We rent small robot arms by the week to workshops, schools and exhibitions. The users change constantly, bump the arms and never maintain them. We need a powered rotary joint module, with motor, drive electronics and position sensing inside, that bolts between two links. Our depot must be able to change the electronics with hand tools, without opening the drive. Nothing may need greasing in service.

The links exist. The driven link takes twelve M4 screws on a 62 mm circle, or eleven M3 screws and a 3 mm pin on a 43 mm circle; its screws enter up to 7 mm. The carrying link has four M5 screws on an 86 mm circle, on pads 12 mm across. Two opposite screws have 7 mm centring sleeves that stand out 1.8 mm. Between the pads this link is hollow, and the joint may reach 8 mm into it. The next joints' leads pass through the middle. Commands come over CAN, and supply and bus go on from joint to joint. The arm's stop button cuts the supply.

| Need | Target or limit |
|---|---|
| Volume | 3,000 a year |
| Torque | 15 N m rated, 20 N m peak |
| Speed | 60 deg/s |
| Load | 3 kg at 0.5 m, in any attitude |
| Supply | 24 V DC, 45 W |
| Outside diameter | 120 mm at most |
| Overall length | 70 mm at most |
| Mass | 1.0 kg at most |
| Lead bundle through the middle | 11 mm |
| Lost motion at the output | 0.2 deg at most |
| Life | 400 h of motion at rated torque and speed |
| Surroundings | dry, dusty rooms, 10 to 35 °C |
| Factory cost | 400 euros at most |

# The design

**What the load asks**

Three kilograms at 0.5 m is 3 × 9.81 × 0.5 = 14.7 N m. With the axis level this is drive torque. With the axis upright it is a tilting moment, so the output bearing must take 15 N m as well. The output turns at 10 rpm and delivers 15 × 1.05 = 16 W. Power is modest; torque in a short, light, hollow drum is the problem.

**Fifty to one around a hole**

The lead passage settles the gear. A planetary sun wheel that surrounds the leads and a shaft needs a pitch radius of about 12 mm. Let the drum grow to 120 mm and the ring gear reaches about 41 mm, so one stage gives 1 + 41/12 = 4.4. Fifty to one then takes three stages, each adding length and play. In the last stage, three planets on a 26.5 mm carrier take 15 / (3 × 0.0265) = 189 N each, or 94 N a mesh, on one or two teeth.

A strain wave gear does it in one step. At 34.5 mm radius the load is 15 / 0.0345 = 435 N, shared by many teeth at two lobes; I estimate 56 N on the worst one. A bought steel set would take a large part of the 400 euros and wants grease, so I mould the gear and run it dry.

A cup-shaped flexspline needs a long thin wall behind its teeth, about 30 mm in all against 15 mm for a plain ring. That would take the module from 62 to 77 mm, past the limit. I use the flat kind: a toothed ring 15 mm wide runs half in a fixed ring of 102 teeth and half in an output ring of 100. The ratio is 100 / 2 = 50, and the output turns against the motor.

The flexspline is acetal, because it must bend twice a turn. An oval cam in a 48 × 63 × 9.7 flexible ball bearing pushes it out by 0.75 mm. Both rings are glass-filled PBT with PTFE, for dry running. The flexspline's teeth are 0.8 mm wide at the pitch line; the gaps are 0.83 mm in the fixed ring and 1.06 mm in the output ring, where the teeth sway more. Moulded rings vary by lot, so the cam halves are moulded with stock and their oval is milled to suit each lot. That sets the depth of mesh without new moulds.

**The motor**

At 75% gear efficiency, 15 N m needs 15 / 50 / 0.75 = 0.40 N m, and about 0.43 with bearing drag. At 20 N m it is 0.57. I buy a frameless external-rotor motor, 68 × 8 mm, good for 0.6 N m at 2 A and 0.9 at peak.

An inner rotor would have its air gap at about 30 mm even in a 120 mm drum, against 34 mm here. Torque goes with the square: 0.78 × 0.6 = 0.47 N m, barely enough. Its stator would weigh 1.4 times as much, about 65 g more, and with housings a seventh larger almost nothing is left under the mass limit.

At 500 rpm the motor's back-EMF between lines peaks near 13 V (0.3 N m/A × 52.4 rad/s / 3 × √6). At 20 N m the winding adds at most 15 W / (3 × 1.9 A) × √6 = 6 V, which makes 19 V of the 24 V.

The hollow shaft is stainless steel, turned from tube, with a fixed 6804 bearing at the rear and a floating 6704 in the flange, 34.4 mm apart. A turned aluminium hub carries the rotor ring. One key drives hub and cam, and a wave spring holds them against the shaft's collar.

**Holding the flange true**

A bearing in front of the gear would add about 9 mm and make 71 mm, just over the limit. I put it round the gear instead: 40 polymer balls of 5 mm on an 85 mm circle, in four-point contact. The worst ball takes 4 × 15 / (40 × 0.085 × sin 45°) = 25 N. It presses the flange's race with 135 MPa, and that yields only from 440, so the race is turned straight into the flange. The others are moulded into two rings, whose creep under resting balls has yet to be worked out. This avoids buying a large thin-section bearing. The cost aim decides this too. An acetal cage spaces the balls.

The flange is aluminium 6061, hard anodised for the balls. Links go on and off often in a rental depot, so I want metal threads; the 7.6 mm plate takes the links' 7 mm of screw. The output ring hangs behind it on six pegs and six screws. At peak each peg carries 20 / (6 × 0.0265) = 126 N, about 8 MPa in shear.

**Torque, heat and preload in a plastic drum**

At 3,000 a year injection moulds pay, so body, cover and race rings are moulded. An aluminium shell of the same walls would weigh about twice as much. Plastic alone fails in two places: it creeps under screws and it traps heat.

The eight front screws and six tie screws therefore tighten on steel sleeves 15 mm long. The plastic stands 0.05 to 0.15 mm proud and is nipped first.

For heat and torque, a die-cast aluminium carrier holds the stator and reaches the link through four posts. I estimate 15 W left in the module at the rated point, some 10 W of which leaves through the carrier. Each post has 59 mm² of metal round its thread and is 10 mm long, so four together drop about 0.44 K/W, or 4 to 5 K. The gear's torque goes from the fixed ring's ears into the body, and by five key ribs into the carrier.

**Leads and boards**

An aluminium tube, 13 mm in the bore, turns with the flange and keeps the arm's leads off a shaft that turns at 500 rpm. The driver board lies behind the carrier. Its two bus sockets are tall, so only they, the capacitors and the loop of the motor's leads get a hood, which dips 6 mm into the link. Three phase wires and two thermistor wires drop through slots to one plug. An eight-core lead comes down a chute beside the rotor from the output encoder, a ring of four Hall sensors under a magnet on the flange. A second magnet on the shaft serves commutation. None of the module's own leads crosses a moving joint.

**Building and servicing it**

Bearing, stator, shaft and rotor go onto the carrier. The body and fixed ring follow, held by the tie screws, then the encoder board, then the cam with its flexspline. The output is built face down as a cartridge: the upper race ring is held 3 mm out of place while the balls drop in, and two small screws keep the bearing shut. The cartridge is lowered into mesh and the front screws close the drum. Driver board and cover go on last, from the rear. Two felt rings against dust are glued in beforehand, one on the flange's shoulder and one in the cover's pocket.

**Against the brief**

- Volume: met; moulds and one casting die suit 3,000 a year.
- Torque: to be tested. The motor has 0.6 N m for 0.43 and, at the drive's peak of 2.7 A, about 0.8 for 0.57. The flexspline decides: I estimate a fatigue margin of 1.7 to 2.3 at its tooth roots and would like 2 throughout. Broken teeth would drop the load past any brake on the shaft, so its teeth must be thickened, at the expense of the stiffer rings' teeth, until the low end reaches 2. The roots between them then grow narrower and bend more sharply, so both stresses have to be worked out together; if that or the rings set a limit short of 2, flexspline and bearing must be wider, which costs length.
- Speed: met at rated torque, 60 deg/s at 500 rpm. Whether the buyer needs it at peak torque too, where a brake's coil would cost speed, is still to be asked; if so, the motor must draw less.
- Load at 0.5 m: to be tested; 25 N on the worst ball, with wear and creep of the polymer races unknown. Users' bumps come on top, and what they put on balls and gear teeth must be calculated before release.
- Supply: 24 V; the 45 W is to be tested. I expect about 31 W at the rated point (16 out, 15 lost). At 20 N m and full speed it may reach 0.57 × 52.4 + (31 − 0.43 × 52.4) × (0.57 / 0.43)² = 45 W, which leaves nothing for a brake's coil. The driver therefore limits the joint's input to 45 W and trims the speed at peak torque: for a coil of 5 W by 5 / (0.57 × 52.4) = 17%, to 50 deg/s. Supply and CAN come in at one bus socket and go on from the other.
- Diameter: met, 105 mm. Length and mass: within the limits as modelled, 62 mm over hood and flange and 0.9 kg, but to be checked again with the brake in.
- Lead bundle: met, 13 mm bore throughout.
- Lost motion: to be tested. The mesh should give 0.08 deg, but ears and key ribs have 0.05 mm a side, and the output ring's pegs 0.02 mm, that the clamped joints must hold still. If they slip, that adds about 0.14 + 0.12 + 0.09 deg and breaks the limit of 0.2. Their grip at 20 N m needs a sum; if it falls short, ears, ribs and pegs must fit without play.
- Life: to be tested. 400 h × 60 × 500 × 2 is 24 million flexings, and dry wear has not been measured.
- Surroundings: to be tested at 10 and 35 °C. The case is not ventilated, and a thermistor cuts the current back from 55 °C. Fine dust would enter through the 0.3 mm gaps at the flange and round the cable tube, so dry felt rings close them. The flange's felt is squeezed from 1.5 to 1 mm. The tube's has a 14 mm bore on the 15 mm tube, and its 0.5 mm a side takes up the cover's 0.2 mm of play. If the flange's felt presses with 15 N, its drag is 0.3 × 15 × 0.037 = 0.17 N m, about 1% of the rated torque; drag and wear of both rings have to be measured. The cover is still open round its bus plugs and posts, and dust can enter there. Seals must close these gaps too. At the plugs they must leave the latches and the motor's leads free. At the posts the link's pads overlap the cover by only (12 − 11.2) / 2 = 0.4 mm, too little to press a seal on, and nothing soft may get between post and pad.
- Links: met for both screw patterns, the sleeves and the 8 mm recess, of which the hood takes 6. The 3 mm pin's hole has only the general ±0.1 mm and must be given a fit to suit the pin.
- Greasing: none in service; the mesh is dry and the steel bearings are greased for life.
- Electronics change: met for the driver board, missed for the encoder board. With the joint off its link and the bus plugs pulled, four cover screws, four board screws and two plugs free the driver board; the commutation angle is then set again. The encoder board lies under the output, so changing it means opening the drive. The driver board must read the output angle instead, from a magnet put on from behind, with cable tube and cover reaching as far back there as the hood; whether the motor's magnet, close by, disturbs it has to be tested. The thermistor at the fixed ring, now on the encoder's lead, must stay.
- Cost: not costed; bought parts, tooling shares and assembly must be added up against the 400 euros before release. The moulded gear, the built-in ball bearing and the moulded housing serve it.

One weakness lies outside the table: there is no brake. The motor holds the load, so the arm can sink when the stop button cuts the supply. A spring-applied brake on the hollow shaft must close when the supply goes or the hot motor can no longer hold. It has to hold at least 20 / 50 = 0.4 N m, draw its coil's power within the driver's limit of 45 W, and share the 8 mm and 0.1 kg still free with the other changes; a layout has to show that it fits.

Of these five changes (flexspline, seals, output encoder, pin hole and brake), the model that follows has only the felt rings at the flange and the cable tube. What is left of all five holds up its release, brake and flexspline first, because a load could fall on someone.

design.py (build123d, millimetres) builds the pieces and their assembly, and ends with product, the parts list, where each made piece names the folder of its shop programs. Its other words: bodies: what moves as one, the first standing still; joins: how the copies of a body hold; joints: a tree, each at 0 in the pose drawn; flexible: thin and springy; couples: gears, screws, belts and cables; cables: drawn only; order: each copy with the way it comes from, and how far; show: about six seconds of the product at work; stands: false if it is held, hung or bolted down; mounted: what a wall, door or bench holds; bends: pressed aside as the other moves; part_of: the larger machine; yearly: how many are made in a year; spec: the ratings, loads, sizes and flows of such a product; aside: pushed off its place meanwhile; drives: what moves each axis; tools: tool points with their payload; tolerances: datums, sizes and fits that matter, by piece. Part 1 of 2:

FILE: design.py
"""Robot joint actuator, size 105: dry polymer strain wave gear 50:1, external-rotor motor, CAN driver and two encoders."""

import math

from build123d import *


# ---- Outside. Pieces on the joint's axis share these levels, measured from the hood's face.
OUTER_R = 52.5
HEIGHT = 62
REAR_Z = 7  # cover's rear face
SEAM_Z = 15.5  # cover to body
BODY_Z = 42.5  # body to lower race ring
RACE_Z = 51.5  # between the race rings, through the balls' centres
FACE_Z = 61  # upper race ring's face
BODY_TOP_R = 52
RING_END_R = 52.35  # each race ring narrows to this, away from their seam
COVER_END_R = 52.3
STEP_R, STEP = 47, 0.4  # the face steps down to the rim
LINE_R, LINE = 38.75, 0.25  # fine groove in the face
SEAM_BREAK = 0.2
HOOD_R, HOOD_OFFSET, HOOD_TAPER = 20.5, 29.5, 9
REAR_TURN = -7.5  # hood, carrier, board and fixed ring, against the front screws
OUTPUT_TURN = -3
INPUT_TURN = -90  # where the key and the wave's major axis stand
DRAFT = 1
CAST_DRAFT = 3
SHUT_DRAFT = 3  # where one half of a mould shuts on the other, and on pilot lips
LEAD_IN = 0.4
ROOT_R = 0.5  # at the floors of moulded pockets

# ---- Screws
M3, M3_CORE, M3_CLEAR, M4, M5 = 3, 2.5, 3.4, 4, 5
RUN_OUT = 1  # drilled beyond a blind thread
SINK_D = 6.9  # countersink for ISO 10642 M3
SINK_UNDER = 0.1  # its head lies this far under the face
FRONT_SCREWS, FRONT_R, FRONT_BORE_D = 8, 49, 5.7
TIE_SCREWS, TIE_R, TIE_START = 6, 44.5, 30  # fixed ring, body and carrier
LONG_LENGTH, SUNK_LENGTH, BUTTON_LENGTH = 20, 6, 5  # front and tie screws; output ring and cover; driver board
SLEEVE, SLEEVE_HOLE_D = (3.2, 4, 15), 4.1  # bore, outside, length (0.05 to 0.15 under, so the plastic is nipped first): front and tie screws tighten on these, metal to metal
INSERT = (M3, 4, 6)
FRONT_SEAT_Z = BODY_Z + SLEEVE[2]
TAPPING, TAPPING_PILOT_D, TAPPING_HOLE_D = (2.2, 6.5), 1.75, 2.4  # encoder board and race rings

# ---- Output flange
FLANGE_R, FLANGE_OPENING_R, OPENING_BREAK = 34.8, 9, 0.3
FLANGE_HOLES, OUTER_HOLES_R, INNER_HOLES_R = 12, 31, 21.5  # the link's screws may go 7 deep
MARK_ANGLE, MARK_W, MARK_DEPTH, PIN_HOLE_D = -90, 2, 0.3, 3
HOLE_BREAK = 0.15
FLANGE_BACK_Z, SHOULDER_Z, SKIRT_END_Z = 54.4, 57.6, 44.6
SKIRT_BORE_R = 37.5
PEGS, PEG_R, PEG_D, PEG_H, PEG_START = 6, 26.5, 5, 3, 15  # pegs and screws of the output ring take turns
PEG_NARROW = 4  # the pegs are oval, and bear along their circle only
PEG_HOLE_DEPTH, RING_THREAD_DEPTH = 3.6, 4.6

# ---- Cable tube: it turns with the flange, and keeps the arm's leads off the motor shaft
TUBE_BORE_R, TUBE_HEAD_R, TUBE_TOP_Z, NOTCH_W, NOTCH_DEPTH = 6.5, 8.5, 61.4, 4, 1.5
TUBE_R, TUBE_COLLAR_R, TUBE_COLLAR_T, TUBE_SEAT_Z = 7.5, 10, 0.7, 60.6

# ---- Slewing bearing. A tilting moment of 15 N m puts 25 N on the worst ball, 135 MPa on the flange's race (it yields from 440), and leans the flange 0.03 deg
BALLS, BALL_D, BALL_R = 40, 5, 42.5
RACE_ARC, PRELOAD = 2.7, 0.005  # the polymer balls, picked by size for each lot of races, are squeezed by this at each of their four contacts
RACE_SHIFT = (RACE_ARC - BALL_D / 2 + PRELOAD) * math.sin(math.radians(45))
INNER_LAND_R, OUTER_LAND_R = 41.6, 43.4
LABYRINTH = 0.3
RING_PLATE_Z = 58.6  # underside of the upper ring's plate
RING_FLOOR = 2.3  # over the pockets
POCKET_R, POCKET_W, POCKET_AT, POCKET_SPAN = 48.7, 3.5, 13, 13  # two between each pair of screws
RACE_SCREWS, RACE_SCREW_WELL_D, RACE_SCREW_ROOM = (22.5, 202.5), 4.8, 5  # they keep the bearing shut while it is off the body
LIP_T, LIP_H, LIP_SPAN = 1.2, 1.5, 12  # the body's pilot lips, which wedge in the pockets
CAGE_T, CAGE_Z, CAGE_PLAY = 1.2, (50, 57.5), 0.1

# ---- Strain wave gear
MODULE, FLEX_TEETH, FIXED_TEETH, FLANK_ANGLE = 0.675, 100, 102, 30
RATIO = FLEX_TEETH / (FIXED_TEETH - FLEX_TEETH)
PITCH_R = MODULE * FLEX_TEETH / 2
WAVE = 0.75  # the cam pushes bearing and flexspline out by this; it is milled to suit each lot of rings, within 0.02
TOOTH_W, ADDENDUM, DEDENDUM = 0.8, 0.45, 0.45  # a round root lies under the dedendum
RING_ADDENDUM = 0.1  # a round tip stands on it, which leads the flexspline's teeth in when they are warm or bent
FIXED_GAP_W, OUTPUT_GAP_W = 0.83, 1.06  # the teeth's sway fills the output ring's gaps: 0.01 a flank is left in each ring, 0.08 deg in all
FLEX_BEARING, FLEX_RACE_T, FLEX_BALLS, FLEX_BALL_D = (48, 63, 9.7), 1.5, 23, 4.8  # bore, outside and width when round
FLEX_BORE_R = FLEX_BEARING[1] / 2
FLEX_NEUTRAL_R, FLEX_W = 32.4, 15
GEAR_Z = 44.35  # middle of flexspline and wave generator
FLEX_FLOAT = 0.35  # to each shoulder
FIXED_TOP_Z, FIXED_R, FIXED_FOOT_R, FIXED_LIP_R = 44, 38.1, 39.3, 30.3
FIXED_WEB_T = 1.7  # keeps the ring round under the lobes, and wear dust off the motor
EAR_W, EAR_T = 7.2, 2.5
WEB_HOLE_R = 16.5
CAM_PRESS = 0.01  # a side, in the flexible bearing
CAM_R = FLEX_BEARING[0] / 2 + CAM_PRESS
GENERATOR_H, GENERATOR_PLATE, GENERATOR_SHOULDER = 11.9, 1.75, 1.3
GENERATOR_HUB_R, GENERATOR_RIM_T, GENERATOR_RIB, GENERATOR_RIBS = 14.2, 2.4, 1.6, 12

# ---- Body
DECK_Z, DECK_T = 34.5, 2.5
BODY_BORE_R = 49.95  # at the carrier's rim
COLLAR_R = 42  # round the fixed ring
FRONT_BOSS_R = 3.7
COLUMN_D, RIB_T = 7.2, 1.9
COLUMN_Z = DECK_Z + EAR_T - SLEEVE[2]
KEY_RIBS, KEY_RIB_R, KEY_RIB_Z = (0, 60, 180, 250, 290), 47.4, 18.8  # uneven: the body goes on one way only
REBATE_R, REBATE_Z = 51.25, 17.2  # takes the cover's lip
CRUSH_RIBS, CRUSH_START, CRUSH_R, CRUSH = 6, 10, 0.6, 0.04  # ribs and pilot lips are squeezed by this, and leave no play
RING_PLAY = 0.3  # round the toothed rings, which their ears and pegs centre
FIT_PLAY = 0.05  # a side, at ears and key ribs
LIP_R = POCKET_R + POCKET_W / 2 + CRUSH

# ---- Shaft and its bearings
SHAFT_BORE_R, SHAFT_END_Z, SHAFT_END_R = 8, 10, 9
JOURNAL_R = 10.005  # 20 k5, for the 6804 and the 6704
HUB_SEAT_R, HUB_BORE_R = 10.99, 11
SHAFT_COLLAR_R, SHAFT_COLLAR_Z = 12.5, (27.5, 29.5)
REAR_BEARING, REAR_BEARING_Z = (20, 32, 7, 23.8), 18.5  # 6804, fixed
FRONT_BEARING, FRONT_BEARING_Z = (20, 27, 4, 22.4), FLANGE_BACK_Z  # 6704, floating
FRONT_SEAT_R = 13.51  # 27 G7: the ring slides
FRONT_SPRING = dict(outside=26.6, bore=23.2, t=0.3, height=1.2)  # 2.3 high when free
STACK_SPRING = dict(outside=27.6, bore=23, t=0.3, height=1.4)  # 3.4 high when free: it holds halves and hub against the collar
KEY_W, KEY_LENGTH, KEY_Z, KEY_DEPTH, KEYWAY_R = 3, 18, 40.5, 1.8, 12.4  # DIN 6885, in a size that the thin wall takes
REAR_CLIP = dict(groove=19, t=1.2, lug=4, back=2.6, hole=2, gap=3.6)  # DIN 471 20 x 1.2
FRONT_CLIP = dict(groove=21, t=1.2, lug=4.2, back=2.8, hole=2, gap=3.6)  # DIN 471 22 x 1.2
BORE_CLIP = dict(groove=33.7, t=1.2, back=3.2, hole=1.5, gap=6.6)  # inverted ring JV 32 x 1.2, in the groove of DIN 472
CLIP_PLAY = 0.1
REAR_CLIP_Z = REAR_BEARING_Z - REAR_CLIP["t"]
BORE_CLIP_Z = REAR_BEARING_Z + REAR_BEARING[2]
FRONT_CLIP_Z = GEAR_Z + GENERATOR_H / 2 + STACK_SPRING["height"]
SHAFT_TOP_Z = FRONT_BEARING_Z + FRONT_BEARING[2]
FLANGE_LIP_Z = SHAFT_TOP_Z + FRONT_SPRING["height"]

# ---- Motor
STATOR_R, STATOR_BORE_R, STACK, STATOR_Z, SLOTS = 34, 19, 8, 21.5, 24
YOKE_R, POLE_W, SHOE_T, SLOT_MOUTH = 22, 3.4, 1.5, 1.6
COIL_R, COIL_W, END_TURN = (23, 32), (5.6, 7.8), 2
AIR_GAP, MAGNETS, MAGNET_W, MAGNET_T = 0.5, 28, 6.4, 2
ROTOR_R, ROTOR_Z, ROTOR_SEAT_R = 38, (20.5, 33.8), 37.1
ROTOR_BORE_R = STATOR_R + AIR_GAP + MAGNET_T
HUB_R, HUB_PLATE_T = 14.5, 1.6
HUB_VENTS, HUB_VENT_R, HUB_VENT_D = 6, 24, 10
GLUE = 0.02  # a side, in bonded seats

# ---- Stator carrier
PLATE_Z, PLATE_T = 16, 2.5
CARRIER_R, RIM_BORE_R, RIM_Z = 49.5, 47.3, 21.5
BOSS_R, BEARING_LIP_R = 20.9, 14.5
MOUNTS, MOUNT_R, MOUNT_START, MOUNT_D, MOUNT_PROUD = 4, 43, 45, 10, 1  # M5 on an 86 circle
DOWELS, DOWEL_D, DOWEL_DEPTH = (45, 225), 7, 2  # two posts take the link's centring sleeves, 7 h7 for M5
COVER_POSTS, COVER_POST_R, POST_D = (-10, 70, 103, 190), 43, 6.5
RELIEF, RELIEF_Y, RELIEF_DEPTH, RELIEF_FLOOR = (24, 11.5), -41, 1.5, 1.8  # keeps the plate 1.7 off the bus sockets' tails

# ---- Cover
COVER_T, HOOD_FLOOR, HOOD_WALL, COVER_EDGE = 2.2, 1.8, 2, 0.8
COVER_GAP, COVER_PLAY, COVER_LIP_T, COVER_HOLE_R = 0.1, 0.2, 1.1, 7.8
WINDOW, WINDOW_SHIFT = (9, 12.4), 1.75  # passes a Micro-Fit plug with its latch

# ---- Seals against dust: bore, outside and height in place
FLANGE_SEAL = (71, 78, RING_PLATE_Z - SHOULDER_Z)  # felt, 1.5 high when free: it turns with the flange and runs dry on the upper race ring
TUBE_SEAL = (2 * TUBE_R, 18, 1)  # felt, with a bore of 14 when free: its pocket in the cover squeezes it on the tube, by 0.5 a side

# ---- Boards, encoders and plugs
BOARD_T, BOARD_HOLE_D = 1.6, 3.2
BOARD_Z, BOARD_R, BOARD_BORE_R, TONGUE_R, TONGUE_W = 14.2, 37, 13, 48, 46  # its back lies at BOARD_Z
BOARD_SCREWS = [(side * x, y) for x, y in ((18, -38), (29, 14)) for side in (-1, 1)]
LEAD_SLOT, LEAD_SLOT_Y, LEAD_WAY = (12.5, 3), -32, (13.5, 4)  # in board and carrier; they pass the motor plug
BUS_SOCKETS = [(-5.8, -40), (5.8, -40)]  # middle of the four pins
BUS_PITCH, BUS_PIN, BUS_TAIL, BUS_HOLE_D = 3, 0.64, 3.2, 1.02  # Micro-Fit 3.0, the driver board's only leads that go through it
MOTOR_SOCKET_Y, MOTOR_PITCH = -26, 1.5  # its middle; the mouth faces the open centre of the board
SENSOR_ANGLE = 120  # output encoder's lead, against the hood's frame
SENSOR_SOCKET_R, SENSOR_LEAD_R = 33, 46
SENSOR_Z, SENSOR_T, SENSOR_R = 39.3, 1, (38.4, 48.6)
HALLS, HALL_R = 4, 41.9  # linear Hall sensors, where the ring's field along the axis is strongest
SENSOR_SCREWS, SENSOR_SCREW_R, SENSOR_BOSS_W = (15, 105, 195, 285, 345), 44.3, 4.8  # one beside each sensor, and two astride the socket
SENSOR_WINDOW, CHUTE_R, CHUTE_W, CHUTE_WALL = (4.6, 11.5), 43.3, 12.2, 1.5  # the chute leads the encoder's plug past the rotor
LEAD_NOTCH_R, LEAD_NOTCH_W = 43, 11  # in the carrier, under the chute
OUTPUT_MAGNET, OUTPUT_MAGNET_Z = (78, 83, 3.5), 42.9  # bore, outside, height
OUTPUT_MAGNET_GLUE = 0.1  # a side: the bonded ring's bore is as moulded
MOTOR_MAGNET, MOTOR_MAGNET_Z = (2 * SHAFT_END_R, 25, 5), SHAFT_END_Z  # 40 mT or more at its sensor
MAGNET_SEAT_Z = OUTPUT_MAGNET_Z + OUTPUT_MAGNET[2]

ON_FLOOR = (Align.CENTER, Align.CENTER, Align.MIN)
FROM_TOP = (Align.CENTER, Align.CENTER, Align.MAX)
OUTWARD = (Align.MIN, Align.CENTER)


def lean(height, angle=DRAFT):
    return height * math.tan(math.radians(angle))


def polar(radius, angle):
    return radius * math.cos(math.radians(angle)), radius * math.sin(math.radians(angle))


def spokes(radius, angles):
    """Places on a circle, each with its x pointing outward."""
    return [Location((*polar(radius, angle), 0), (0, 0, angle)) for angle in angles]


def level(z):
    return Plane.XY.offset(z)


def section(*corners):
    """Half section to revolve: corners (r, z), or (r, z, radius) where rounded."""
    with BuildSketch() as half:
        Polygon(*[corner[:2] for corner in corners], align=None)
        for r, z, radius in (corner for corner in corners if len(corner) == 3):
            fillet(half.vertices().sort_by_distance((r, z, 0))[0], radius)
    return Plane.XZ * half.sketch


def raceway():
    """Section of the balls' groove: four arcs, each touching the ball at 45 deg."""
    with BuildSketch() as groove:
        Rectangle(2 * BALL_D, 2 * BALL_D)
        for across in (-RACE_SHIFT, RACE_SHIFT):
            for up in (-RACE_SHIFT, RACE_SHIFT):
                with Locations((across, up)):
                    Circle(RACE_ARC, mode=Mode.INTERSECT)
    return Plane.XZ * Pos(BALL_R, RACE_Z) * groove.sketch


def between_screws():
    return [360 / FRONT_SCREWS * k + side * POCKET_AT for k in range(FRONT_SCREWS) for side in (-1, 1)]


def arc_slots(radius, width, span, z, room=0):
    """Two curved slots between each pair of front screws; they end so many degrees short of a race screw."""
    with BuildSketch(level(z)) as slots:
        for angle in between_screws():
            start = max([angle - span / 2, *(screw + room for screw in RACE_SCREWS if screw < angle)])
            end = min([angle + span / 2, *(screw - room for screw in RACE_SCREWS if screw > angle)])
            SlotArc(Edge.make_circle(radius, start_angle=start, end_angle=end), width)
    return slots.sketch


def floor_edges(part, z):
    return part.edges().filter_by_position(Axis.Z, z, z)


def tooth_place(angle, radius, wave):
    """Where a tooth stands on a ring that is bent oval by wave: pushed out, drawn along and tilted."""
    twice = math.radians(2 * angle)
    along = math.degrees(-wave / 2 * math.sin(twice) / FLEX_NEUTRAL_R)
    tilt = math.degrees(1.5 * wave * math.sin(twice) / FLEX_NEUTRAL_R)
    foot = Location((*polar(FLEX_NEUTRAL_R + wave * math.cos(twice), angle + along), 0), (0, 0, angle + tilt))
    return foot * Pos(radius - FLEX_NEUTRAL_R, 0)


def toothed(count, radius, width, z, start=0, wave=0, gaps=False):
    """Outline with straight flanks and round roots: of the flexspline's teeth, or of the gaps between a ring's round-tipped teeth."""
    out, back = (DEDENDUM, RING_ADDENDUM) if gaps else (ADDENDUM, DEDENDUM)
    tip, foot = width / 2 - lean(out, FLANK_ANGLE), width / 2 + lean(back, FLANK_ANGLE)
    places = [tooth_place(start + 360 / count * k, radius, wave) for k in range(count)]
    teeth = [[(place * Pos(x, y)).position for x, y in ((-back, -foot), (out, -tip), (out, tip), (-back, foot))] for place in places]
    edges = []
    for (a, b, c, d), following in zip(teeth, teeth[1:] + teeth[:1]):
        crest = Edge.make_tangent_arc(b, b - a, c) if gaps else Edge.make_line(b, c)
        floor = Edge.make_tangent_arc(d, d - c, following[0])
        edges += [Edge.make_line(a, b), crest, Edge.make_line(c, d), floor]
    return level(z) * Face(Wire(edges))


# ---- Housing


def make_upper_race_ring():
    bore, rim_z = FLANGE_R + LABYRINTH, FACE_Z - STEP
    with BuildPart() as ring:
        revolve(section(
            (bore, RING_PLATE_Z), (OUTER_LAND_R, RING_PLATE_Z, 0.6), (OUTER_LAND_R + lean(RING_PLATE_Z - RACE_Z), RACE_Z),
            (OUTER_R - SEAM_BREAK / 2, RACE_Z), (OUTER_R, RACE_Z + SEAM_BREAK / 2), (RING_END_R, rim_z),
            (STEP_R + lean(STEP, 10), rim_z), (STEP_R, FACE_Z), (LINE_R + LINE, FACE_Z), (LINE_R, FACE_Z - LINE), (LINE_R - LINE, FACE_Z),
            (bore + lean(FACE_Z - RING_PLATE_Z), FACE_Z)), Axis.Z)
        revolve(raceway(), Axis.Z, mode=Mode.SUBTRACT)
        extrude(arc_slots(POCKET_R, POCKET_W, POCKET_SPAN, RACE_Z, RACE_SCREW_ROOM), rim_z - RING_FLOOR - RACE_Z, taper=DRAFT, mode=Mode.SUBTRACT)
        fillet(floor_edges(ring, rim_z - RING_FLOOR), ROOT_R)
        with Locations((0, 0, RACE_Z)), Locations(spokes(POCKET_R, RACE_SCREWS)):
            Cylinder(TAPPING_PILOT_D / 2, TAPPING[1] - RING_FLOOR + RUN_OUT, align=ON_FLOOR, mode=Mode.SUBTRACT)
        with Locations((0, 0, FACE_Z)), PolarLocations(FRONT_R, FRONT_SCREWS):
            CounterBoreHole(SLEEVE_HOLE_D / 2, FRONT_BORE_D / 2, FACE_Z - FRONT_SEAT_Z)
    return ring.part


def make_lower_race_ring():
    depth = RACE_Z - RING_FLOOR - BODY_Z
    with BuildPart() as ring:
        revolve(section(
            (OUTER_LAND_R, BODY_Z), (RING_END_R, BODY_Z), (OUTER_R, RACE_Z - SEAM_BREAK / 2), (OUTER_R - SEAM_BREAK / 2, RACE_Z),
            (OUTER_LAND_R + lean(RACE_Z - BODY_Z), RACE_Z)), Axis.Z)
        revolve(raceway(), Axis.Z, mode=Mode.SUBTRACT)
        extrude(arc_slots(POCKET_R, POCKET_W, POCKET_SPAN, BODY_Z), depth, taper=DRAFT, mode=Mode.SUBTRACT)
        fillet(floor_edges(ring, RACE_Z - RING_FLOOR), ROOT_R)
        with Locations((0, 0, BODY_Z)), Locations(spokes(POCKET_R, RACE_SCREWS)):  # wells for the race screws' heads
            Cone(RACE_SCREW_WELL_D / 2, RACE_SCREW_WELL_D / 2 - lean(depth), depth, align=ON_FLOOR, mode=Mode.SUBTRACT)
            Hole(TAPPING_HOLE_D / 2)
        with Locations((0, 0, RACE_Z)), PolarLocations(FRONT_R, FRONT_SCREWS):
            Cone(SLEEVE_HOLE_D / 2 + lean(RACE_Z - BODY_Z, 0.6), SLEEVE_HOLE_D / 2, RACE_Z - BODY_Z, align=FROM_TOP, mode=Mode.SUBTRACT)
    return ring.part


def tie_angles(turn=0):
    return [turn + TIE_START + 360 / TIE_SCREWS * k for k in range(TIE_SCREWS)]


def make_body():
    under, top_bore, pilot = DECK_Z - DECK_T, LIP_R - LIP_T - 0.1, FIXED_FOOT_R + RING_PLAY
    key_angles, key_lean = [REAR_TURN + angle for angle in KEY_RIBS], lean(under + 1 - COLUMN_Z, 0.6)
    sensor = REAR_TURN + SENSOR_ANGLE
    sensor_screws = spokes(SENSOR_SCREW_R, [sensor + angle for angle in SENSOR_SCREWS])
    crush_rib = revolve(section((0, REBATE_Z + LEAD_IN), (0.1, REBATE_Z + LEAD_IN), (CRUSH_R - 0.02, REBATE_Z + 1.5), (CRUSH_R, RIM_Z), (CRUSH_R + 0.12, under + 1), (0, under + 1)), Axis.Z)
    with BuildPart() as body:
        revolve(section(
            (REBATE_R + lean(REBATE_Z - SEAM_Z), SEAM_Z), (OUTER_R - SEAM_BREAK, SEAM_Z), (OUTER_R, SEAM_Z + SEAM_BREAK), (BODY_TOP_R, BODY_Z),
            (top_bore, BODY_Z), (top_bore - lean(BODY_Z - DECK_Z), DECK_Z, 0.8), (COLLAR_R + lean(EAR_T), DECK_Z), (COLLAR_R, DECK_Z + EAR_T),
            (pilot + LEAD_IN, DECK_Z + EAR_T), (pilot + 0.02, DECK_Z + EAR_T - LEAD_IN), (pilot - 0.03, under),
            (BODY_BORE_R - lean(under - REBATE_Z), under, 0.8), (BODY_BORE_R, REBATE_Z + LEAD_IN), (BODY_BORE_R + LEAD_IN, REBATE_Z), (REBATE_R, REBATE_Z)), Axis.Z)
        with BuildSketch(level(DECK_Z)):  # slots for the fixed ring's ears
            with Locations(spokes(FIXED_FOOT_R - 1, tie_angles(REAR_TURN))):
                Rectangle(COLLAR_R - FIXED_FOOT_R + 2, EAR_W + 2 * FIT_PLAY, align=OUTWARD)
        extrude(amount=EAR_T, taper=-DRAFT, mode=Mode.SUBTRACT)
        with BuildSketch(level(DECK_Z - 1)):  # bosses of the front screws' inserts
            with PolarLocations(FRONT_R, FRONT_SCREWS):
                Circle(FRONT_BOSS_R)
            Circle(BODY_TOP_R - 1, mode=Mode.INTERSECT)
        extrude(amount=BODY_Z - DECK_Z + 1, taper=DRAFT)
        with BuildSketch(level(under + 1)):  # columns of the tie screws, ribbed to the wall
            with Locations(spokes(TIE_R, tie_angles(REAR_TURN))):
                Circle(COLUMN_D / 2)
                Rectangle(BODY_BORE_R + 1 - TIE_R, RIB_T, align=OUTWARD)
        extrude(amount=COLUMN_Z - under - 1, taper=DRAFT)
        with BuildSketch(level(under + 1)):  # key ribs, which pass the torque to the carrier
            with Locations(spokes(KEY_RIB_R, key_angles)):
                Rectangle(BODY_BORE_R + 1 - KEY_RIB_R, RIB_T + 2 * key_lean, align=OUTWARD)
        extrude(amount=COLUMN_Z - under - 1, taper=0.6)
        with BuildSketch(level(COLUMN_Z)):  # their ends are wedges, which bear on the whole flank of their notches
            with Locations(spokes(KEY_RIB_R + key_lean, key_angles)):
                Rectangle(BODY_BORE_R + 1 - KEY_RIB_R, RIB_T, align=OUTWARD)
        extrude(amount=KEY_RIB_Z - COLUMN_Z, taper=CAST_DRAFT)
        with PolarLocations(CARRIER_R + CRUSH_R - CRUSH, CRUSH_RIBS, CRUSH_START):
            add(crush_rib)
        with BuildSketch(level(DECK_Z)):  # bosses of the encoder board
            with Locations(sensor_screws):
                Circle(SENSOR_BOSS_W / 2)
                Rectangle(SENSOR_SCREW_R - COLLAR_R + 1, SENSOR_BOSS_W - 1.6, align=(Align.MAX, Align.CENTER))
        extrude(amount=SENSOR_Z - DECK_Z, taper=DRAFT)
        extrude(arc_slots(LIP_R - LIP_T / 2, LIP_T, LIP_SPAN, BODY_Z), LIP_H, taper=SHUT_DRAFT)  # pilot lips
        with BuildSketch(level(under + 1)):  # chute of the encoder's lead, against the wall
            with Locations(spokes(CHUTE_R - CHUTE_WALL, [sensor])):
                RectangleRounded(OUTER_R - CHUTE_R + 2 * CHUTE_WALL, CHUTE_W + 2 * CHUTE_WALL, 1 + CHUTE_WALL, align=OUTWARD)
            with Locations(spokes(CHUTE_R, [sensor])):
                RectangleRounded(OUTER_R - CHUTE_R, CHUTE_W, 1, align=OUTWARD, mode=Mode.SUBTRACT)
            Circle(BODY_BORE_R + 1, mode=Mode.INTERSECT)
        extrude(amount=COLUMN_Z - under - 1, taper=DRAFT)
        with BuildSketch(level(under)):  # window for the encoder's plug
            with Locations(spokes(SENSOR_LEAD_R, [sensor])):
                RectangleRounded(*SENSOR_WINDOW, 1)
        extrude(amount=DECK_T, taper=-DRAFT, mode=Mode.SUBTRACT)
        with Locations((0, 0, BODY_Z)), PolarLocations(FRONT_R, FRONT_SCREWS):
            Hole(INSERT[1] / 2, INSERT[2] + RUN_OUT)
        with Locations((0, 0, DECK_Z)), Locations(spokes(TIE_R, tie_angles(REAR_TURN))):
            Cone(SLEEVE_HOLE_D / 2 + lean(DECK_Z - COLUMN_Z, 0.6), SLEEVE_HOLE_D / 2, DECK_Z - COLUMN_Z, align=FROM_TOP, mode=Mode.SUBTRACT)
        with Locations((0, 0, SENSOR_Z)), Locations(sensor_screws):
            Hole(TAPPING_PILOT_D / 2)
    return body.part


def make_rear_cover():
    top, floor, lip = SEAM_Z - COVER_GAP, REAR_Z + COVER_T, REBATE_R - COVER_PLAY
    lip_z, bore, room = REBATE_Z - LEAD_IN, lip - COVER_LIP_T, HOOD_R + lean(HOOD_FLOOR, HOOD_TAPER) - HOOD_WALL
    with BuildPart() as cover:
        revolve(section(
            (COVER_HOLE_R + lean(COVER_T), REAR_Z), (COVER_END_R, REAR_Z, COVER_EDGE), (OUTER_R, top - SEAM_BREAK), (OUTER_R - SEAM_BREAK, top),
            (lip + lean(lip_z - top), top), (lip, lip_z - 0.3), (lip - 0.3, lip_z), (bore + 0.05, lip_z), (bore, top),
            (bore - lean(top - floor), floor, 0.6), (COVER_HOLE_R, floor)), Axis.Z)
        with Locations((0, -HOOD_OFFSET, 0)):  # hood over the sockets and capacitors
            Cone(HOOD_R, HOOD_R + lean(REAR_Z, HOOD_TAPER), REAR_Z, align=ON_FLOOR)
        fillet(cover.faces().sort_by(Axis.Z)[0].edges(), COVER_EDGE)
        with Locations((0, -HOOD_OFFSET, HOOD_FLOOR)):
            Cone(room, room + lean(floor - HOOD_FLOOR, HOOD_TAPER / 2), floor - HOOD_FLOOR, align=ON_FLOOR, mode=Mode.SUBTRACT)
        fillet(floor_edges(cover, HOOD_FLOOR), ROOT_R)
        with Locations((0, 0, floor - TUBE_SEAL[2])):  # pocket of the cable tube's seal
            Cone(TUBE_SEAL[1] / 2, TUBE_SEAL[1] / 2 + lean(TUBE_SEAL[2]), TUBE_SEAL[2], align=ON_FLOOR, mode=Mode.SUBTRACT)
        with BuildSketch():
            with Locations([(x, y + WINDOW_SHIFT) for x, y in BUS_SOCKETS]):
                RectangleRounded(*WINDOW, 1)
        extrude(amount=HOOD_FLOOR, taper=DRAFT, mode=Mode.SUBTRACT)
        with Locations((0, 0, REAR_Z)):
            with PolarLocations(MOUNT_R, MOUNTS, MOUNT_START):
                Cone(MOUNT_D / 2 + 0.6, MOUNT_D / 2 + 0.6 - lean(COVER_T), COVER_T, align=ON_FLOOR, mode=Mode.SUBTRACT)
            with Locations(spokes(COVER_POST_R, COVER_POSTS)), Locations(Rot(180, 0, 0)):
                CounterSinkHole(M3_CLEAR / 2, SINK_D / 2, COVER_T, counter_sink_angle=90)
    return cover.part


def carrier_notches():
    """In the rim, for the body's key ribs."""
    with BuildPart() as notches:
        with BuildSketch(level(PLATE_Z + PLATE_T)):
            with Locations(spokes(RIM_BORE_R - 1.5, KEY_RIBS)):
                Rectangle(CARRIER_R - RIM_BORE_R + 3, RIB_T + 2 * (FIT_PLAY - lean(COLUMN_Z - PLATE_Z - PLATE_T, CAST_DRAFT)), align=OUTWARD)
        extrude(amount=RIM_Z - PLATE_Z - PLATE_T, taper=-CAST_DRAFT)
    return notches.part


def lead_ways():
    """Through the carrier's plate, for the motor's and the encoder's leads with their plugs."""
    with BuildPart() as ways:
        with BuildSketch(level(PLATE_Z)):
            with Locations((0, LEAD_SLOT_Y)):
                RectangleRounded(*LEAD_WAY, 1.5)
            with Locations(spokes(LEAD_NOTCH_R, [SENSOR_ANGLE])):
                RectangleRounded(OUTER_R - LEAD_NOTCH_R, LEAD_NOTCH_W, 1.5, align=OUTWARD)
        extrude(amount=RIM_Z - PLATE_Z, taper=-CAST_DRAFT)
    return ways.part


def tail_relief():
    """In the plate's back, opposite the bus sockets."""
    with BuildPart() as relief:
        with BuildSketch(level(PLATE_Z)):
            with Locations((0, RELIEF_Y)):
                RectangleRounded(*RELIEF, 2.5)
        extrude(amount=RELIEF_DEPTH, taper=2 * CAST_DRAFT)
        fillet(floor_edges(relief, PLATE_Z + RELIEF_DEPTH), ROOT_R)
    return relief.part


def make_stator_carrier():
    top, seat, boss_z = PLATE_Z + PLATE_T, REAR_BEARING[1] / 2, STATOR_Z + STACK
    groove, groove_z, stator = BORE_CLIP["groove"] / 2, BORE_CLIP_Z + BORE_CLIP["t"] + CLIP_PLAY, STATOR_BORE_R - GLUE
    posts = [(PolarLocations(MOUNT_R, MOUNTS, MOUNT_START).locations, MOUNT_D, REAR_Z - MOUNT_PROUD, M5),
             (spokes(COVER_POST_R, COVER_POSTS), POST_D, REAR_Z + COVER_T, M3), (BOARD_SCREWS, POST_D, BOARD_Z, M3)]
    notches, ways, relief, foot = carrier_notches(), lead_ways(), tail_relief(), COLUMN_D / 2 + lean(COLUMN_Z - top, 5)
    tie_boss = revolve(section((0, -1), (foot + 0.5, -1), (foot + 0.5, -0.1), (foot, 0.2, 0.6), (COLUMN_D / 2, COLUMN_Z - top), (0, COLUMN_Z - top)), Axis.Z)
    with BuildPart() as carrier:
        revolve(section(
            (BEARING_LIP_R, PLATE_Z), (CARRIER_R, PLATE_Z), (CARRIER_R, RIM_Z - LEAD_IN), (CARRIER_R - LEAD_IN, RIM_Z),
            (RIM_BORE_R + lean(RIM_Z - top, 5), RIM_Z), (RIM_BORE_R, top, 0.8), (BOSS_R + lean(STATOR_Z - top, CAST_DRAFT), top, 1), (BOSS_R, STATOR_Z),
            (stator, STATOR_Z), (stator, boss_z - LEAD_IN), (stator - LEAD_IN, boss_z), (seat + LEAD_IN, boss_z), (seat, boss_z - LEAD_IN),
            (seat, groove_z), (groove, groove_z), (groove, BORE_CLIP_Z), (seat, BORE_CLIP_Z), (seat, REAR_BEARING_Z), (BEARING_LIP_R, REAR_BEARING_Z)), Axis.Z)
        with BuildSketch(level(PLATE_Z + RELIEF_DEPTH)):  # the plate rises over the relief
            with Locations((0, RELIEF_Y)):
                RectangleRounded(RELIEF[0] + 4, RELIEF[1] + 4, 4.5)
            Circle(CARRIER_R - 0.3, mode=Mode.INTERSECT)
        extrude(amount=RELIEF_FLOOR, taper=30)
        add(notches, mode=Mode.SUBTRACT)
        with Locations((0, 0, top)), Locations(spokes(TIE_R, tie_angles())):
            add(tie_boss)
        for places, across, end, thread in posts:  # to the link, the cover and the board
            with Locations((0, 0, end)), Locations(places):
                Cone(across / 2, across / 2 + lean(PLATE_Z - end, 2), PLATE_Z - end, align=ON_FLOOR)
                Cylinder(thread / 2, top - end, align=ON_FLOOR, mode=Mode.SUBTRACT)
        fillet([root for root in floor_edges(carrier, PLATE_Z).filter_by(GeomType.CIRCLE) if root.radius < MOUNT_D], 0.8)
        with Locations((0, 0, REAR_Z - MOUNT_PROUD)), Locations(spokes(MOUNT_R, DOWELS)):
            Cylinder(DOWEL_D / 2, DOWEL_DEPTH, align=ON_FLOOR, mode=Mode.SUBTRACT)
        with Locations((0, 0, COLUMN_Z)), Locations(spokes(TIE_R, tie_angles())):
            Hole(M3 / 2)
        add([ways, relief], mode=Mode.SUBTRACT)
    return carrier.part


# ---- Strain wave gear


def make_fixed_ring():
    lip_z, web_z, tip = GEAR_Z - FLEX_W / 2 - FLEX_FLOAT, DECK_Z + FIXED_WEB_T, PITCH_R + WAVE - ADDENDUM
    with BuildPart() as ring:
        revolve(section((WEB_HOLE_R, DECK_Z), (FIXED_FOOT_R, DECK_Z), (FIXED_FOOT_R - lean(EAR_T), DECK_Z + EAR_T), (FIXED_R, DECK_Z + EAR_T, ROOT_R),
                        (FIXED_R - lean(FIXED_TOP_Z - DECK_Z - EAR_T, 0.6), FIXED_TOP_Z),
                        (tip + LEAD_IN, FIXED_TOP_Z), (tip - 0.2, FIXED_TOP_Z - LEAD_IN - 0.2), (tip - 0.2, lip_z),
                        (FIXED_LIP_R, lip_z), (FIXED_LIP_R - 1, web_z), (WEB_HOLE_R + lean(FIXED_WEB_T), web_z)), Axis.Z)
        extrude(toothed(FIXED_TEETH, PITCH_R + WAVE, FIXED_GAP_W, lip_z, INPUT_TURN - REAR_TURN, gaps=True), FIXED_TOP_Z - lip_z, mode=Mode.SUBTRACT)
        with BuildSketch(level(DECK_Z)):  # ears
            with Locations(spokes(TIE_R, tie_angles())):
                Circle(EAR_W / 2)
                Rectangle(TIE_R - FIXED_FOOT_R + 1, EAR_W, align=(Align.MAX, Align.CENTER))
        extrude(amount=EAR_T, taper=DRAFT)
        with Locations((0, 0, DECK_Z + EAR_T)), Locations(spokes(TIE_R, tie_angles())):
            Hole(SLEEVE_HOLE_D / 2)
    return ring.part


def make_output_ring():
    web_z, tip, outer = GEAR_Z + FLEX_W / 2 + FLEX_FLOAT, PITCH_R + WAVE - ADDENDUM, SKIRT_BORE_R - RING_PLAY
    narrow = outer - lean(FLANGE_BACK_Z - SKIRT_END_Z, 0.6)
    with BuildPart() as ring:
        revolve(section((tip + LEAD_IN, SKIRT_END_Z), (outer, SKIRT_END_Z), (narrow, FLANGE_BACK_Z - 0.6), (narrow - 0.6, FLANGE_BACK_Z), (WEB_HOLE_R, FLANGE_BACK_Z),
                        (WEB_HOLE_R + lean(FLANGE_BACK_Z - web_z), web_z), (tip - 0.2, web_z), (tip - 0.2, SKIRT_END_Z + LEAD_IN + 0.2)), Axis.Z)
        extrude(toothed(FLEX_TEETH, PITCH_R + WAVE, OUTPUT_GAP_W, SKIRT_END_Z, INPUT_TURN - OUTPUT_TURN, gaps=True), web_z - SKIRT_END_Z, mode=Mode.SUBTRACT)
        with Locations((0, 0, SKIRT_END_Z)), PolarLocations(SKIRT_BORE_R - CRUSH_R + CRUSH, 2 * CRUSH_RIBS):  # crush ribs back the rim against the flange's skirt
            Cone(CRUSH_R, CRUSH_R - 0.2, web_z - SKIRT_END_Z, rotation=(0, 0, 180), align=ON_FLOOR)
        with BuildSketch(level(FLANGE_BACK_Z)):  # pegs
            with PolarLocations(PEG_R, PEGS, PEG_START):
                Ellipse(PEG_NARROW / 2, PEG_D / 2 - 0.02)
        extrude(amount=PEG_H)
        chamfer(ring.edges().group_by(Axis.Z)[-1], LEAD_IN)
        with Locations((0, 0, web_z)), PolarLocations(PEG_R, PEGS, -PEG_START), Locations(Rot(180, 0, 0)):
            CounterSinkHole(M3_CLEAR / 2, SINK_D / 2, FLANGE_BACK_Z - web_z, counter_sink_angle=90)
    return ring.part


def oval(radius, z, wave=WAVE):
    with BuildSketch(level(z)) as outline:
        Ellipse(radius + wave, radius - wave) if wave else Circle(radius)
    return outline.sketch


def make_flexspline(wave=0):
    """Round, as it is moulded, and so drawn into the lobes of the bearing that it is sprung over. With wave=WAVE it is as it sits, in mesh along x."""
    with BuildPart() as spline:
        extrude(toothed(FLEX_TEETH, PITCH_R, TOOTH_W, -FLEX_W / 2, wave=wave), FLEX_W)
        extrude(oval(FLEX_BORE_R, -FLEX_W / 2, wave), FLEX_W, mode=Mode.SUBTRACT)  # straight, so that the bearing's whole width backs the teeth
        chamfer([end.inner_wires()[0].edge() for end in spline.faces().filter_by(Axis.Z)], LEAD_IN)
    return spline.part


def make_wave_generator_half():
    """Half of the oval cam: two are pressed into the flexible bearing, meet on z = 0 and hold it between their shoulders."""
    top, seat_z, shoulder = GENERATOR_H / 2, FLEX_BEARING[2] / 2, CAM_R + GENERATOR_SHOULDER
    inside, rim = top - GENERATOR_PLATE, oval(CAM_R - GENERATOR_RIM_T, 0)
    with BuildPart() as half:
        loft([oval(CAM_R - 2 * LEAD_IN, 0), oval(CAM_R, 2 * LEAD_IN), oval(CAM_R, seat_z)], ruled=True)
        loft([oval(shoulder, seat_z), oval(shoulder + lean(top - seat_z, SHUT_DRAFT), top)], ruled=True)
        with BuildSketch() as pockets:
            add(rim)
            Circle(GENERATOR_HUB_R, mode=Mode.SUBTRACT)
            with PolarLocations(0, GENERATOR_RIBS):
                Rectangle(CAM_R, GENERATOR_RIB, align=OUTWARD, mode=Mode.SUBTRACT)
            fillet(pockets.vertices(), 0.7)
        extrude(amount=inside, taper=DRAFT, mode=Mode.SUBTRACT)
        fillet(half.edges(Select.LAST).filter_by_position(Axis.Z, inside, inside), ROOT_R)
        Hole(HUB_BORE_R)
        with BuildSketch():  # keyway
            Rectangle(KEYWAY_R, KEY_W + 0.02, align=OUTWARD)
        extrude(amount=top, taper=-0.5, mode=Mode.SUBTRACT)
    return half.part


# ---- Output


def inner_thread_angles():
    return [MARK_ANGLE + 360 / FLANGE_HOLES * k for k in range(1, FLANGE_HOLES)]


def make_output_flange():
    magnet, tube = OUTPUT_MAGNET[0] / 2 - OUTPUT_MAGNET_GLUE, TUBE_HEAD_R + GLUE
    with BuildPart() as flange:
        revolve(section(
            (FLANGE_OPENING_R + OPENING_BREAK, HEIGHT), (FLANGE_R - SEAM_BREAK, HEIGHT), (FLANGE_R, HEIGHT - SEAM_BREAK), (FLANGE_R, SHOULDER_Z, 0.4),
            (INNER_LAND_R - LEAD_IN, SHOULDER_Z), (INNER_LAND_R, SHOULDER_Z - LEAD_IN), (INNER_LAND_R, MAGNET_SEAT_Z), (magnet, MAGNET_SEAT_Z),
            (magnet, SKIRT_END_Z + 0.3), (magnet - 0.3, SKIRT_END_Z), (SKIRT_BORE_R + 0.3, SKIRT_END_Z), (SKIRT_BORE_R, SKIRT_END_Z + 0.3),
            (SKIRT_BORE_R, FLANGE_BACK_Z, 0.4), (FRONT_SEAT_R + LEAD_IN, FLANGE_BACK_Z), (FRONT_SEAT_R, FLANGE_BACK_Z + LEAD_IN),
            (FRONT_SEAT_R, FLANGE_LIP_Z), (tube + 0.3, FLANGE_LIP_Z), (tube, FLANGE_LIP_Z + 0.3), (tube, TUBE_SEAT_Z),
            (FLANGE_OPENING_R, TUBE_SEAT_Z), (FLANGE_OPENING_R, HEIGHT - OPENING_BREAK)), Axis.Z)
        revolve(raceway(), Axis.Z, mode=Mode.SUBTRACT)
        with Locations((0, 0, HEIGHT)):
            with PolarLocations(OUTER_HOLES_R, FLANGE_HOLES):
                CounterSinkHole(M4 / 2, M4 / 2 + HOLE_BREAK / 2, counter_sink_angle=90)
            with Locations(spokes(INNER_HOLES_R, inner_thread_angles())):
                CounterSinkHole(M3 / 2, M3 / 2 + HOLE_BREAK, counter_sink_angle=90)
            with Locations(spokes(INNER_HOLES_R, [MARK_ANGLE])):
                Hole(PIN_HOLE_D / 2)
            with Locations(spokes(0, [MARK_ANGLE])):  # zero mark
                Box(OUTER_HOLES_R, MARK_W, MARK_DEPTH, align=(Align.MIN, Align.CENTER, Align.MAX), mode=Mode.SUBTRACT)
        with Locations((0, 0, FLANGE_BACK_Z)):  # for the output ring
            with PolarLocations(PEG_R, PEGS, PEG_START):
                Cylinder(PEG_D / 2, PEG_HOLE_DEPTH, align=ON_FLOOR, mode=Mode.SUBTRACT)
            with PolarLocations(PEG_R, PEGS, -PEG_START):
                Hole(M3 / 2, RING_THREAD_DEPTH)
                Hole(M3_CORE / 2, RING_THREAD_DEPTH + RUN_OUT)
    return flange.part


def make_cable_tube():
    collar_z, edge = FLANGE_LIP_Z - TUBE_COLLAR_T, 0.3
    with BuildPart() as tube:
        revolve(section(
            (TUBE_BORE_R + LEAD_IN, REAR_Z), (TUBE_R - edge, REAR_Z), (TUBE_R, REAR_Z + edge), (TUBE_R, collar_z), (TUBE_COLLAR_R, collar_z), (TUBE_COLLAR_R, FLANGE_LIP_Z),
            (TUBE_HEAD_R, FLANGE_LIP_Z), (TUBE_HEAD_R, TUBE_TOP_Z - SEAM_BREAK), (TUBE_HEAD_R - SEAM_BREAK, TUBE_TOP_Z),
            (TUBE_BORE_R + SEAM_BREAK, TUBE_TOP_Z), (TUBE_BORE_R, TUBE_TOP_Z - SEAM_BREAK), (TUBE_BORE_R, REAR_Z + LEAD_IN)), Axis.Z)
        with Locations((0, 0, TUBE_TOP_Z)):  # notch, in line with the flange's zero mark
            Box(TUBE_COLLAR_R, NOTCH_W, NOTCH_DEPTH, align=(Align.MIN, Align.CENTER, Align.MAX), mode=Mode.SUBTRACT)
    return tube.part


def make_ball_cage():
    low, high = CAGE_Z
    thin, pocket = CAGE_T / 2 - lean(high - low, 0.6), BALL_D / 2 + CAGE_PLAY
    with BuildSketch(Plane.YZ.offset(BALL_R - CAGE_T)) as arch:
        with Locations((0, RACE_Z)):
            Circle(pocket)
        with Locations((0, low)):
            Trapezoid(2 * pocket + 0.1, RACE_Z - low, 90 - math.degrees(math.atan(0.05 / (RACE_Z - low))), align=(Align.CENTER, Align.MIN))
    cutter = extrude(arch.sketch, 2 * CAGE_T)
    with BuildPart() as cage:
        revolve(section((BALL_R - thin, low), (BALL_R + thin, low), (BALL_R + CAGE_T / 2, high), (BALL_R - CAGE_T / 2, high)), Axis.Z)
        with PolarLocations(0, BALLS):
            add(cutter, mode=Mode.SUBTRACT)
    return cage.part


# ---- Input


def make_hollow_shaft():
    magnet, step_z, edge = SHAFT_END_R - GLUE, MOTOR_MAGNET_Z + MOTOR_MAGNET[2], 0.3
    rear, front = REAR_CLIP["groove"] / 2, FRONT_CLIP["groove"] / 2
    rear_z, front_low, front_high = REAR_CLIP_Z - CLIP_PLAY, FRONT_CLIP_Z - CLIP_PLAY, FRONT_CLIP_Z + FRONT_CLIP["t"]
    with BuildPart() as shaft:
        revolve(section(
            (SHAFT_BORE_R + edge, SHAFT_END_Z), (magnet - edge, SHAFT_END_Z), (magnet, SHAFT_END_Z + edge), (magnet, step_z), (JOURNAL_R - 0.2, step_z), (JOURNAL_R, step_z + 0.2),
            (JOURNAL_R, rear_z), (rear, rear_z), (rear, REAR_BEARING_Z), (JOURNAL_R, REAR_BEARING_Z), (JOURNAL_R, BORE_CLIP_Z),
            (HUB_SEAT_R, BORE_CLIP_Z), (HUB_SEAT_R, SHAFT_COLLAR_Z[0]), (SHAFT_COLLAR_R, SHAFT_COLLAR_Z[0]), (SHAFT_COLLAR_R, SHAFT_COLLAR_Z[1]), (HUB_SEAT_R, SHAFT_COLLAR_Z[1]),
            (HUB_SEAT_R, front_low), (front, front_low), (front, front_high), (HUB_SEAT_R, front_high), (HUB_SEAT_R, FRONT_BEARING_Z - edge), (HUB_SEAT_R - edge, FRONT_BEARING_Z),
            (JOURNAL_R, FRONT_BEARING_Z), (JOURNAL_R, SHAFT_TOP_Z - edge), (JOURNAL_R - edge, SHAFT_TOP_Z),
            (SHAFT_BORE_R + LEAD_IN, SHAFT_TOP_Z), (SHAFT_BORE_R, SHAFT_TOP_Z - LEAD_IN), (SHAFT_BORE_R, SHAFT_END_Z + edge)), Axis.Z)
        with BuildSketch(Plane.YZ.offset(HUB_BORE_R - KEY_DEPTH)):  # keyway
            with Locations((0, KEY_Z)):
                SlotOverall(KEY_LENGTH, KEY_W, rotation=90)
        extrude(amount=KEY_W, mode=Mode.SUBTRACT)
    return shaft.part


def make_rotor_hub():
    low, high, top = SHAFT_COLLAR_Z[1], GEAR_Z - GENERATOR_H / 2, ROTOR_Z[1]
    rim, under = ROTOR_SEAT_R - GLUE, top - HUB_PLATE_T
    with BuildPart() as hub:
        revolve(section(
            (HUB_BORE_R + LEAD_IN, low), (HUB_R, low), (HUB_R, under, 1), (rim - 0.3, under), (rim, under + 0.3), (rim, top), (HUB_R, top, 1), (HUB_R, high),
            (HUB_BORE_R, high), (HUB_BORE_R, low + LEAD_IN)), Axis.Z)
        with Locations((0, 0, high)):
            Box(KEYWAY_R, KEY_W, high - low, align=(Align.MIN, Align.CENTER, Align.MAX), mode=Mode.SUBTRACT)
            with PolarLocations(HUB_VENT_R, HUB_VENTS):
                Hole(HUB_VENT_D / 2)
    return hub.part


# ---- Boards


def make_driver_board():
    with BuildPart() as board:
        with BuildSketch() as outline:
            Circle(TONGUE_R)
            Rectangle(TONGUE_W, TONGUE_R + 1, align=(Align.CENTER, Align.MAX), mode=Mode.INTERSECT)
            Circle(BOARD_R)
            fillet([corner for corner in outline.vertices() if corner.Y < -1], 2)
            Circle(BOARD_BORE_R, mode=Mode.SUBTRACT)
            with Locations((0, LEAD_SLOT_Y)):
                RectangleRounded(*LEAD_SLOT, 1, mode=Mode.SUBTRACT)
            with Locations(BOARD_SCREWS):
                Circle(BOARD_HOLE_D / 2, mode=Mode.SUBTRACT)
            with Locations(BUS_SOCKETS), GridLocations(BUS_PITCH, BUS_PITCH, 2, 2):
                Circle(BUS_HOLE_D / 2, mode=Mode.SUBTRACT)
        extrude(amount=BOARD_T)
    return board.part


def make_encoder_board():
    """A ring round the fixed ring, with its socket on the +x side."""
    with BuildPart() as board:
        with BuildSketch() as outline:
            Circle(SENSOR_R[1])
            with PolarLocations(FRONT_R, FRONT_SCREWS, 180 / FRONT_SCREWS):  # clear of the body's bosses
                Circle(FRONT_BOSS_R + 0.5, mode=Mode.SUBTRACT)
            fillet(outline.vertices(Select.LAST), 0.6)
            Circle(SENSOR_R[0], mode=Mode.SUBTRACT)
            with Locations(spokes(SENSOR_SCREW_R, SENSOR_SCREWS)):
                Circle(TAPPING_HOLE_D / 2, mode=Mode.SUBTRACT)
        extrude(amount=SENSOR_T)
    return board.part

# ---- Bought parts


def make_motor_stator():
    with BuildPart() as stack:
        with BuildSketch():
            Circle(STATOR_R)
            Circle(STATOR_R - SHOE_T, mode=Mode.SUBTRACT)
            with PolarLocations(STATOR_R, SLOTS, 180 / SLOTS):
                Rectangle(3 * SHOE_T, SLOT_MOUTH, mode=Mode.SUBTRACT)
            with PolarLocations(0, SLOTS):
                Rectangle(STATOR_R - SHOE_T / 2, POLE_W, align=OUTWARD)
            Circle(YOKE_R)
        extrude(amount=STACK)
        revolve(section((0, 0), (STATOR_BORE_R + LEAD_IN, 0), (STATOR_BORE_R, LEAD_IN), (STATOR_BORE_R, STACK), (0, STACK)), Axis.Z, mode=Mode.SUBTRACT)
    return stack.part


def make_motor_winding():
    (near, far), (narrow, wide) = COIL_R, COIL_W
    with BuildPart() as coil:
        for radius, width in ((near, narrow), (far, wide)):
            with BuildSketch(Plane.YZ.offset(radius)):
                with Locations((0, STACK / 2)):
                    RectangleRounded(width, STACK + 2 * END_TURN, END_TURN)
        loft()
        Box(STATOR_R, POLE_W, STACK, align=(Align.MIN, Align.CENTER, Align.MIN), mode=Mode.SUBTRACT)
    with BuildPart() as winding:
        with PolarLocations(0, SLOTS):
            add(coil.part)
        revolve(section((far - 3, -END_TURN - 0.2), (far + 0.8, -END_TURN - 0.2), (far + 0.8, 0.6 - END_TURN), (far - 3, 0.6 - END_TURN)), Axis.Z)  # links the coils
    return winding.part


def make_motor_rotor():
    low, high = ROTOR_Z
    with BuildPart() as rotor:
        with BuildSketch(level(STATOR_Z)):
            with PolarLocations(0, MAGNETS):
                with Locations((STATOR_R - 1, 0)):
                    Rectangle(MAGNET_T + 2, MAGNET_W, align=OUTWARD)
            Circle(STATOR_R + AIR_GAP, mode=Mode.SUBTRACT)
        extrude(amount=STACK)
        revolve(section((ROTOR_BORE_R, low), (ROTOR_R, low), (ROTOR_R, high), (ROTOR_SEAT_R, high), (ROTOR_SEAT_R, high - HUB_PLATE_T), (ROTOR_BORE_R, high - HUB_PLATE_T)), Axis.Z)
    return rotor.part


def make_magnet_ring(bore, outside, height):
    with BuildPart() as ring:
        Cylinder(outside / 2, height, align=ON_FLOOR)
        Hole(bore / 2)
        chamfer(ring.edges().filter_by(GeomType.CIRCLE).group_by(SortBy.RADIUS)[0], 0.3)
    return ring.part


def make_bearing(bore, outside, width, land):
    """Inner and outer ring."""
    near, far, mid, edge, row = bore / 2, outside / 2, land / 2, 0.3, 0.6
    with BuildPart() as inner:
        revolve(section((near + edge, 0), (mid, 0), (mid, width), (near + edge, width), (near, width - edge), (near, edge)), Axis.Z)
        with Locations((0, 0, width / 2)):
            Torus(mid + 0.1, row + 0.05, mode=Mode.SUBTRACT)
    with BuildPart() as outer:
        revolve(section((mid + 0.2, 0), (far - edge, 0), (far, edge), (far, width - edge), (far - edge, width), (mid + 0.2, width)), Axis.Z)
        with Locations((0, 0, width / 2)):
            Torus(mid + 0.1, row)
    return inner.part, outer.part


def make_flexible_bearing():
    """Inner ring with its balls, and outer ring, about their middle and as they sit on the cam."""
    near, far, end, edge = FLEX_BEARING[0] / 2, FLEX_BEARING[1] / 2, FLEX_BEARING[2] / 2, 0.3
    row = far - FLEX_RACE_T - FLEX_BALL_D / 2

    def edged(radius, step):
        return [oval(radius + step, -end), oval(radius, edge - end), oval(radius, end - edge), oval(radius + step, end)]

    with BuildPart() as inner:
        extrude(oval(near + FLEX_RACE_T, 0), end, both=True)
        loft(edged(near, edge), ruled=True, mode=Mode.SUBTRACT)
        angles = [360 / FLEX_BALLS * (k + 0.5) for k in range(FLEX_BALLS)]
        with Locations([(polar(row + WAVE, angle)[0], polar(row - WAVE, angle)[1]) for angle in angles]):
            Sphere(FLEX_BALL_D / 2)
    with BuildPart() as outer:
        loft(edged(far, -edge), ruled=True)
        extrude(oval(far - FLEX_RACE_T, 0), end, both=True, mode=Mode.SUBTRACT)
    return inner.part, outer.part


def make_sleeve(bore, outside, length):
    """Hangs from z = 0."""
    with BuildPart() as sleeve:
        Cylinder(outside / 2, length, align=FROM_TOP)
        Hole(bore / 2)
    return sleeve.part


def make_ball():
    with BuildPart() as ball:
        Sphere(BALL_D / 2)
    return ball.part


def make_key():
    with BuildPart() as key:
        with BuildSketch():
            SlotOverall(KEY_LENGTH, KEY_W)
        extrude(amount=KEY_W)
        chamfer(key.edges().group_by(Axis.Z)[0] + key.edges().group_by(Axis.Z)[-1], 0.2)
    return key.part


def make_shaft_circlip(groove, t, lug, back, hole, gap):
    inner, across = groove / 2, gap / 2 + hole
    with BuildPart() as ring:
        with BuildSketch() as flat:
            with Locations((0, 0.2 * back)):
                Circle(inner + 0.8 * back)
            with Locations((-across, -0.6 * inner), (across, -0.6 * inner)):
                Rectangle(2 * hole, inner + lug, align=(Align.CENTER, Align.MAX))
            Circle(inner + lug, mode=Mode.INTERSECT)
            Circle(inner, mode=Mode.SUBTRACT)
            Rectangle(gap, inner + 2 * lug, align=(Align.CENTER, Align.MAX), mode=Mode.SUBTRACT)
            fillet(flat.vertices(), 0.15 * back)
            down = math.sqrt((inner + lug - hole) ** 2 - across**2)
            with Locations((-across, -down), (across, -down)):
                Circle(hole / 2, mode=Mode.SUBTRACT)
        extrude(amount=t)
    return ring.part


def make_bore_circlip(groove, t, back, hole, gap):
    """Its lugs point outward, into the groove, so that its bore is round and stays clear of the bearing's inner ring."""
    outer, across, taper = groove / 2, gap / 2 + hole, 0.15 * back
    with BuildPart() as ring:
        with BuildSketch() as flat:
            Rectangle(2 * (across + hole), 2 * outer, align=(Align.CENTER, Align.MAX))
            Circle(outer, mode=Mode.INTERSECT)
            with Locations((0, taper)):
                Circle(outer - taper)
            Circle(outer - back, mode=Mode.SUBTRACT)
            Rectangle(gap, 2 * outer, align=(Align.CENTER, Align.MAX), mode=Mode.SUBTRACT)
            fillet(flat.vertices(), 0.1 * back)
            down = math.sqrt((outer - back + hole) ** 2 - across**2)
            with Locations((-across, -down), (across, -down)):
                Circle(hole / 2, mode=Mode.SUBTRACT)
        extrude(amount=t)
    return ring.part


def make_wave_spring(outside, bore, t, height):
    wave = (height - t) / 2
    rims = [Edge.make_spline([(*polar(across / 2, angle), wave + wave * math.cos(math.radians(3 * angle))) for angle in range(0, 360, 10)], periodic=True) for across in (bore, outside)]
    with BuildPart() as spring:
        extrude(Face.make_surface_from_curves(*rims), t, dir=(0, 0, 1))
    return spring.part


def make_socket_screw(head, length, key, depth):
    """M3 screw with a hexagon socket; head: its half section from the shank up to the top face."""
    top = head[-1][1]
    with BuildPart() as screw:
        revolve(section((0, -length), (M3 / 2 - 0.35, -length), (M3 / 2, 0.35 - length), *head, (0, top)), Axis.Z)
        with BuildSketch(level(top)):
            RegularPolygon(key / 2, 6, major_radius=False)
        extrude(amount=-depth, mode=Mode.SUBTRACT)
    return screw.part


def make_cap_screw(length):
    return make_socket_screw([(M3 / 2, 0), (2.75, 0), (2.75, 2.7), (2.5, 3)], length, 2.5, 1.65)


def make_countersunk_screw():
    return make_socket_screw([(M3 / 2, -1.86), (3.36, 0)], SUNK_LENGTH, 2, 1.3)


def make_button_screw(length):
    return make_socket_screw([(M3 / 2, 0), (2.85, 0), (2.85, 0.25), (2.4, 1.1, 2), (1.3, 1.65)], length, 2, 1)


def make_tapping_screw():
    shank, length = TAPPING[0] / 2, TAPPING[1]
    with BuildPart() as screw:
        revolve(section((0, -length), (0.2, -length), (shank, 1.75 - length), (shank, 0), (2.1, 0), (2.1, 1.2, 0.6), (1.2, 1.8), (0, 1.8)), Axis.Z)
        with Locations((0, 0, 1.8)), PolarLocations(0, 2, angular_range=180):
            Box(2, 0.5, 1, align=FROM_TOP, mode=Mode.SUBTRACT)
    return screw.part
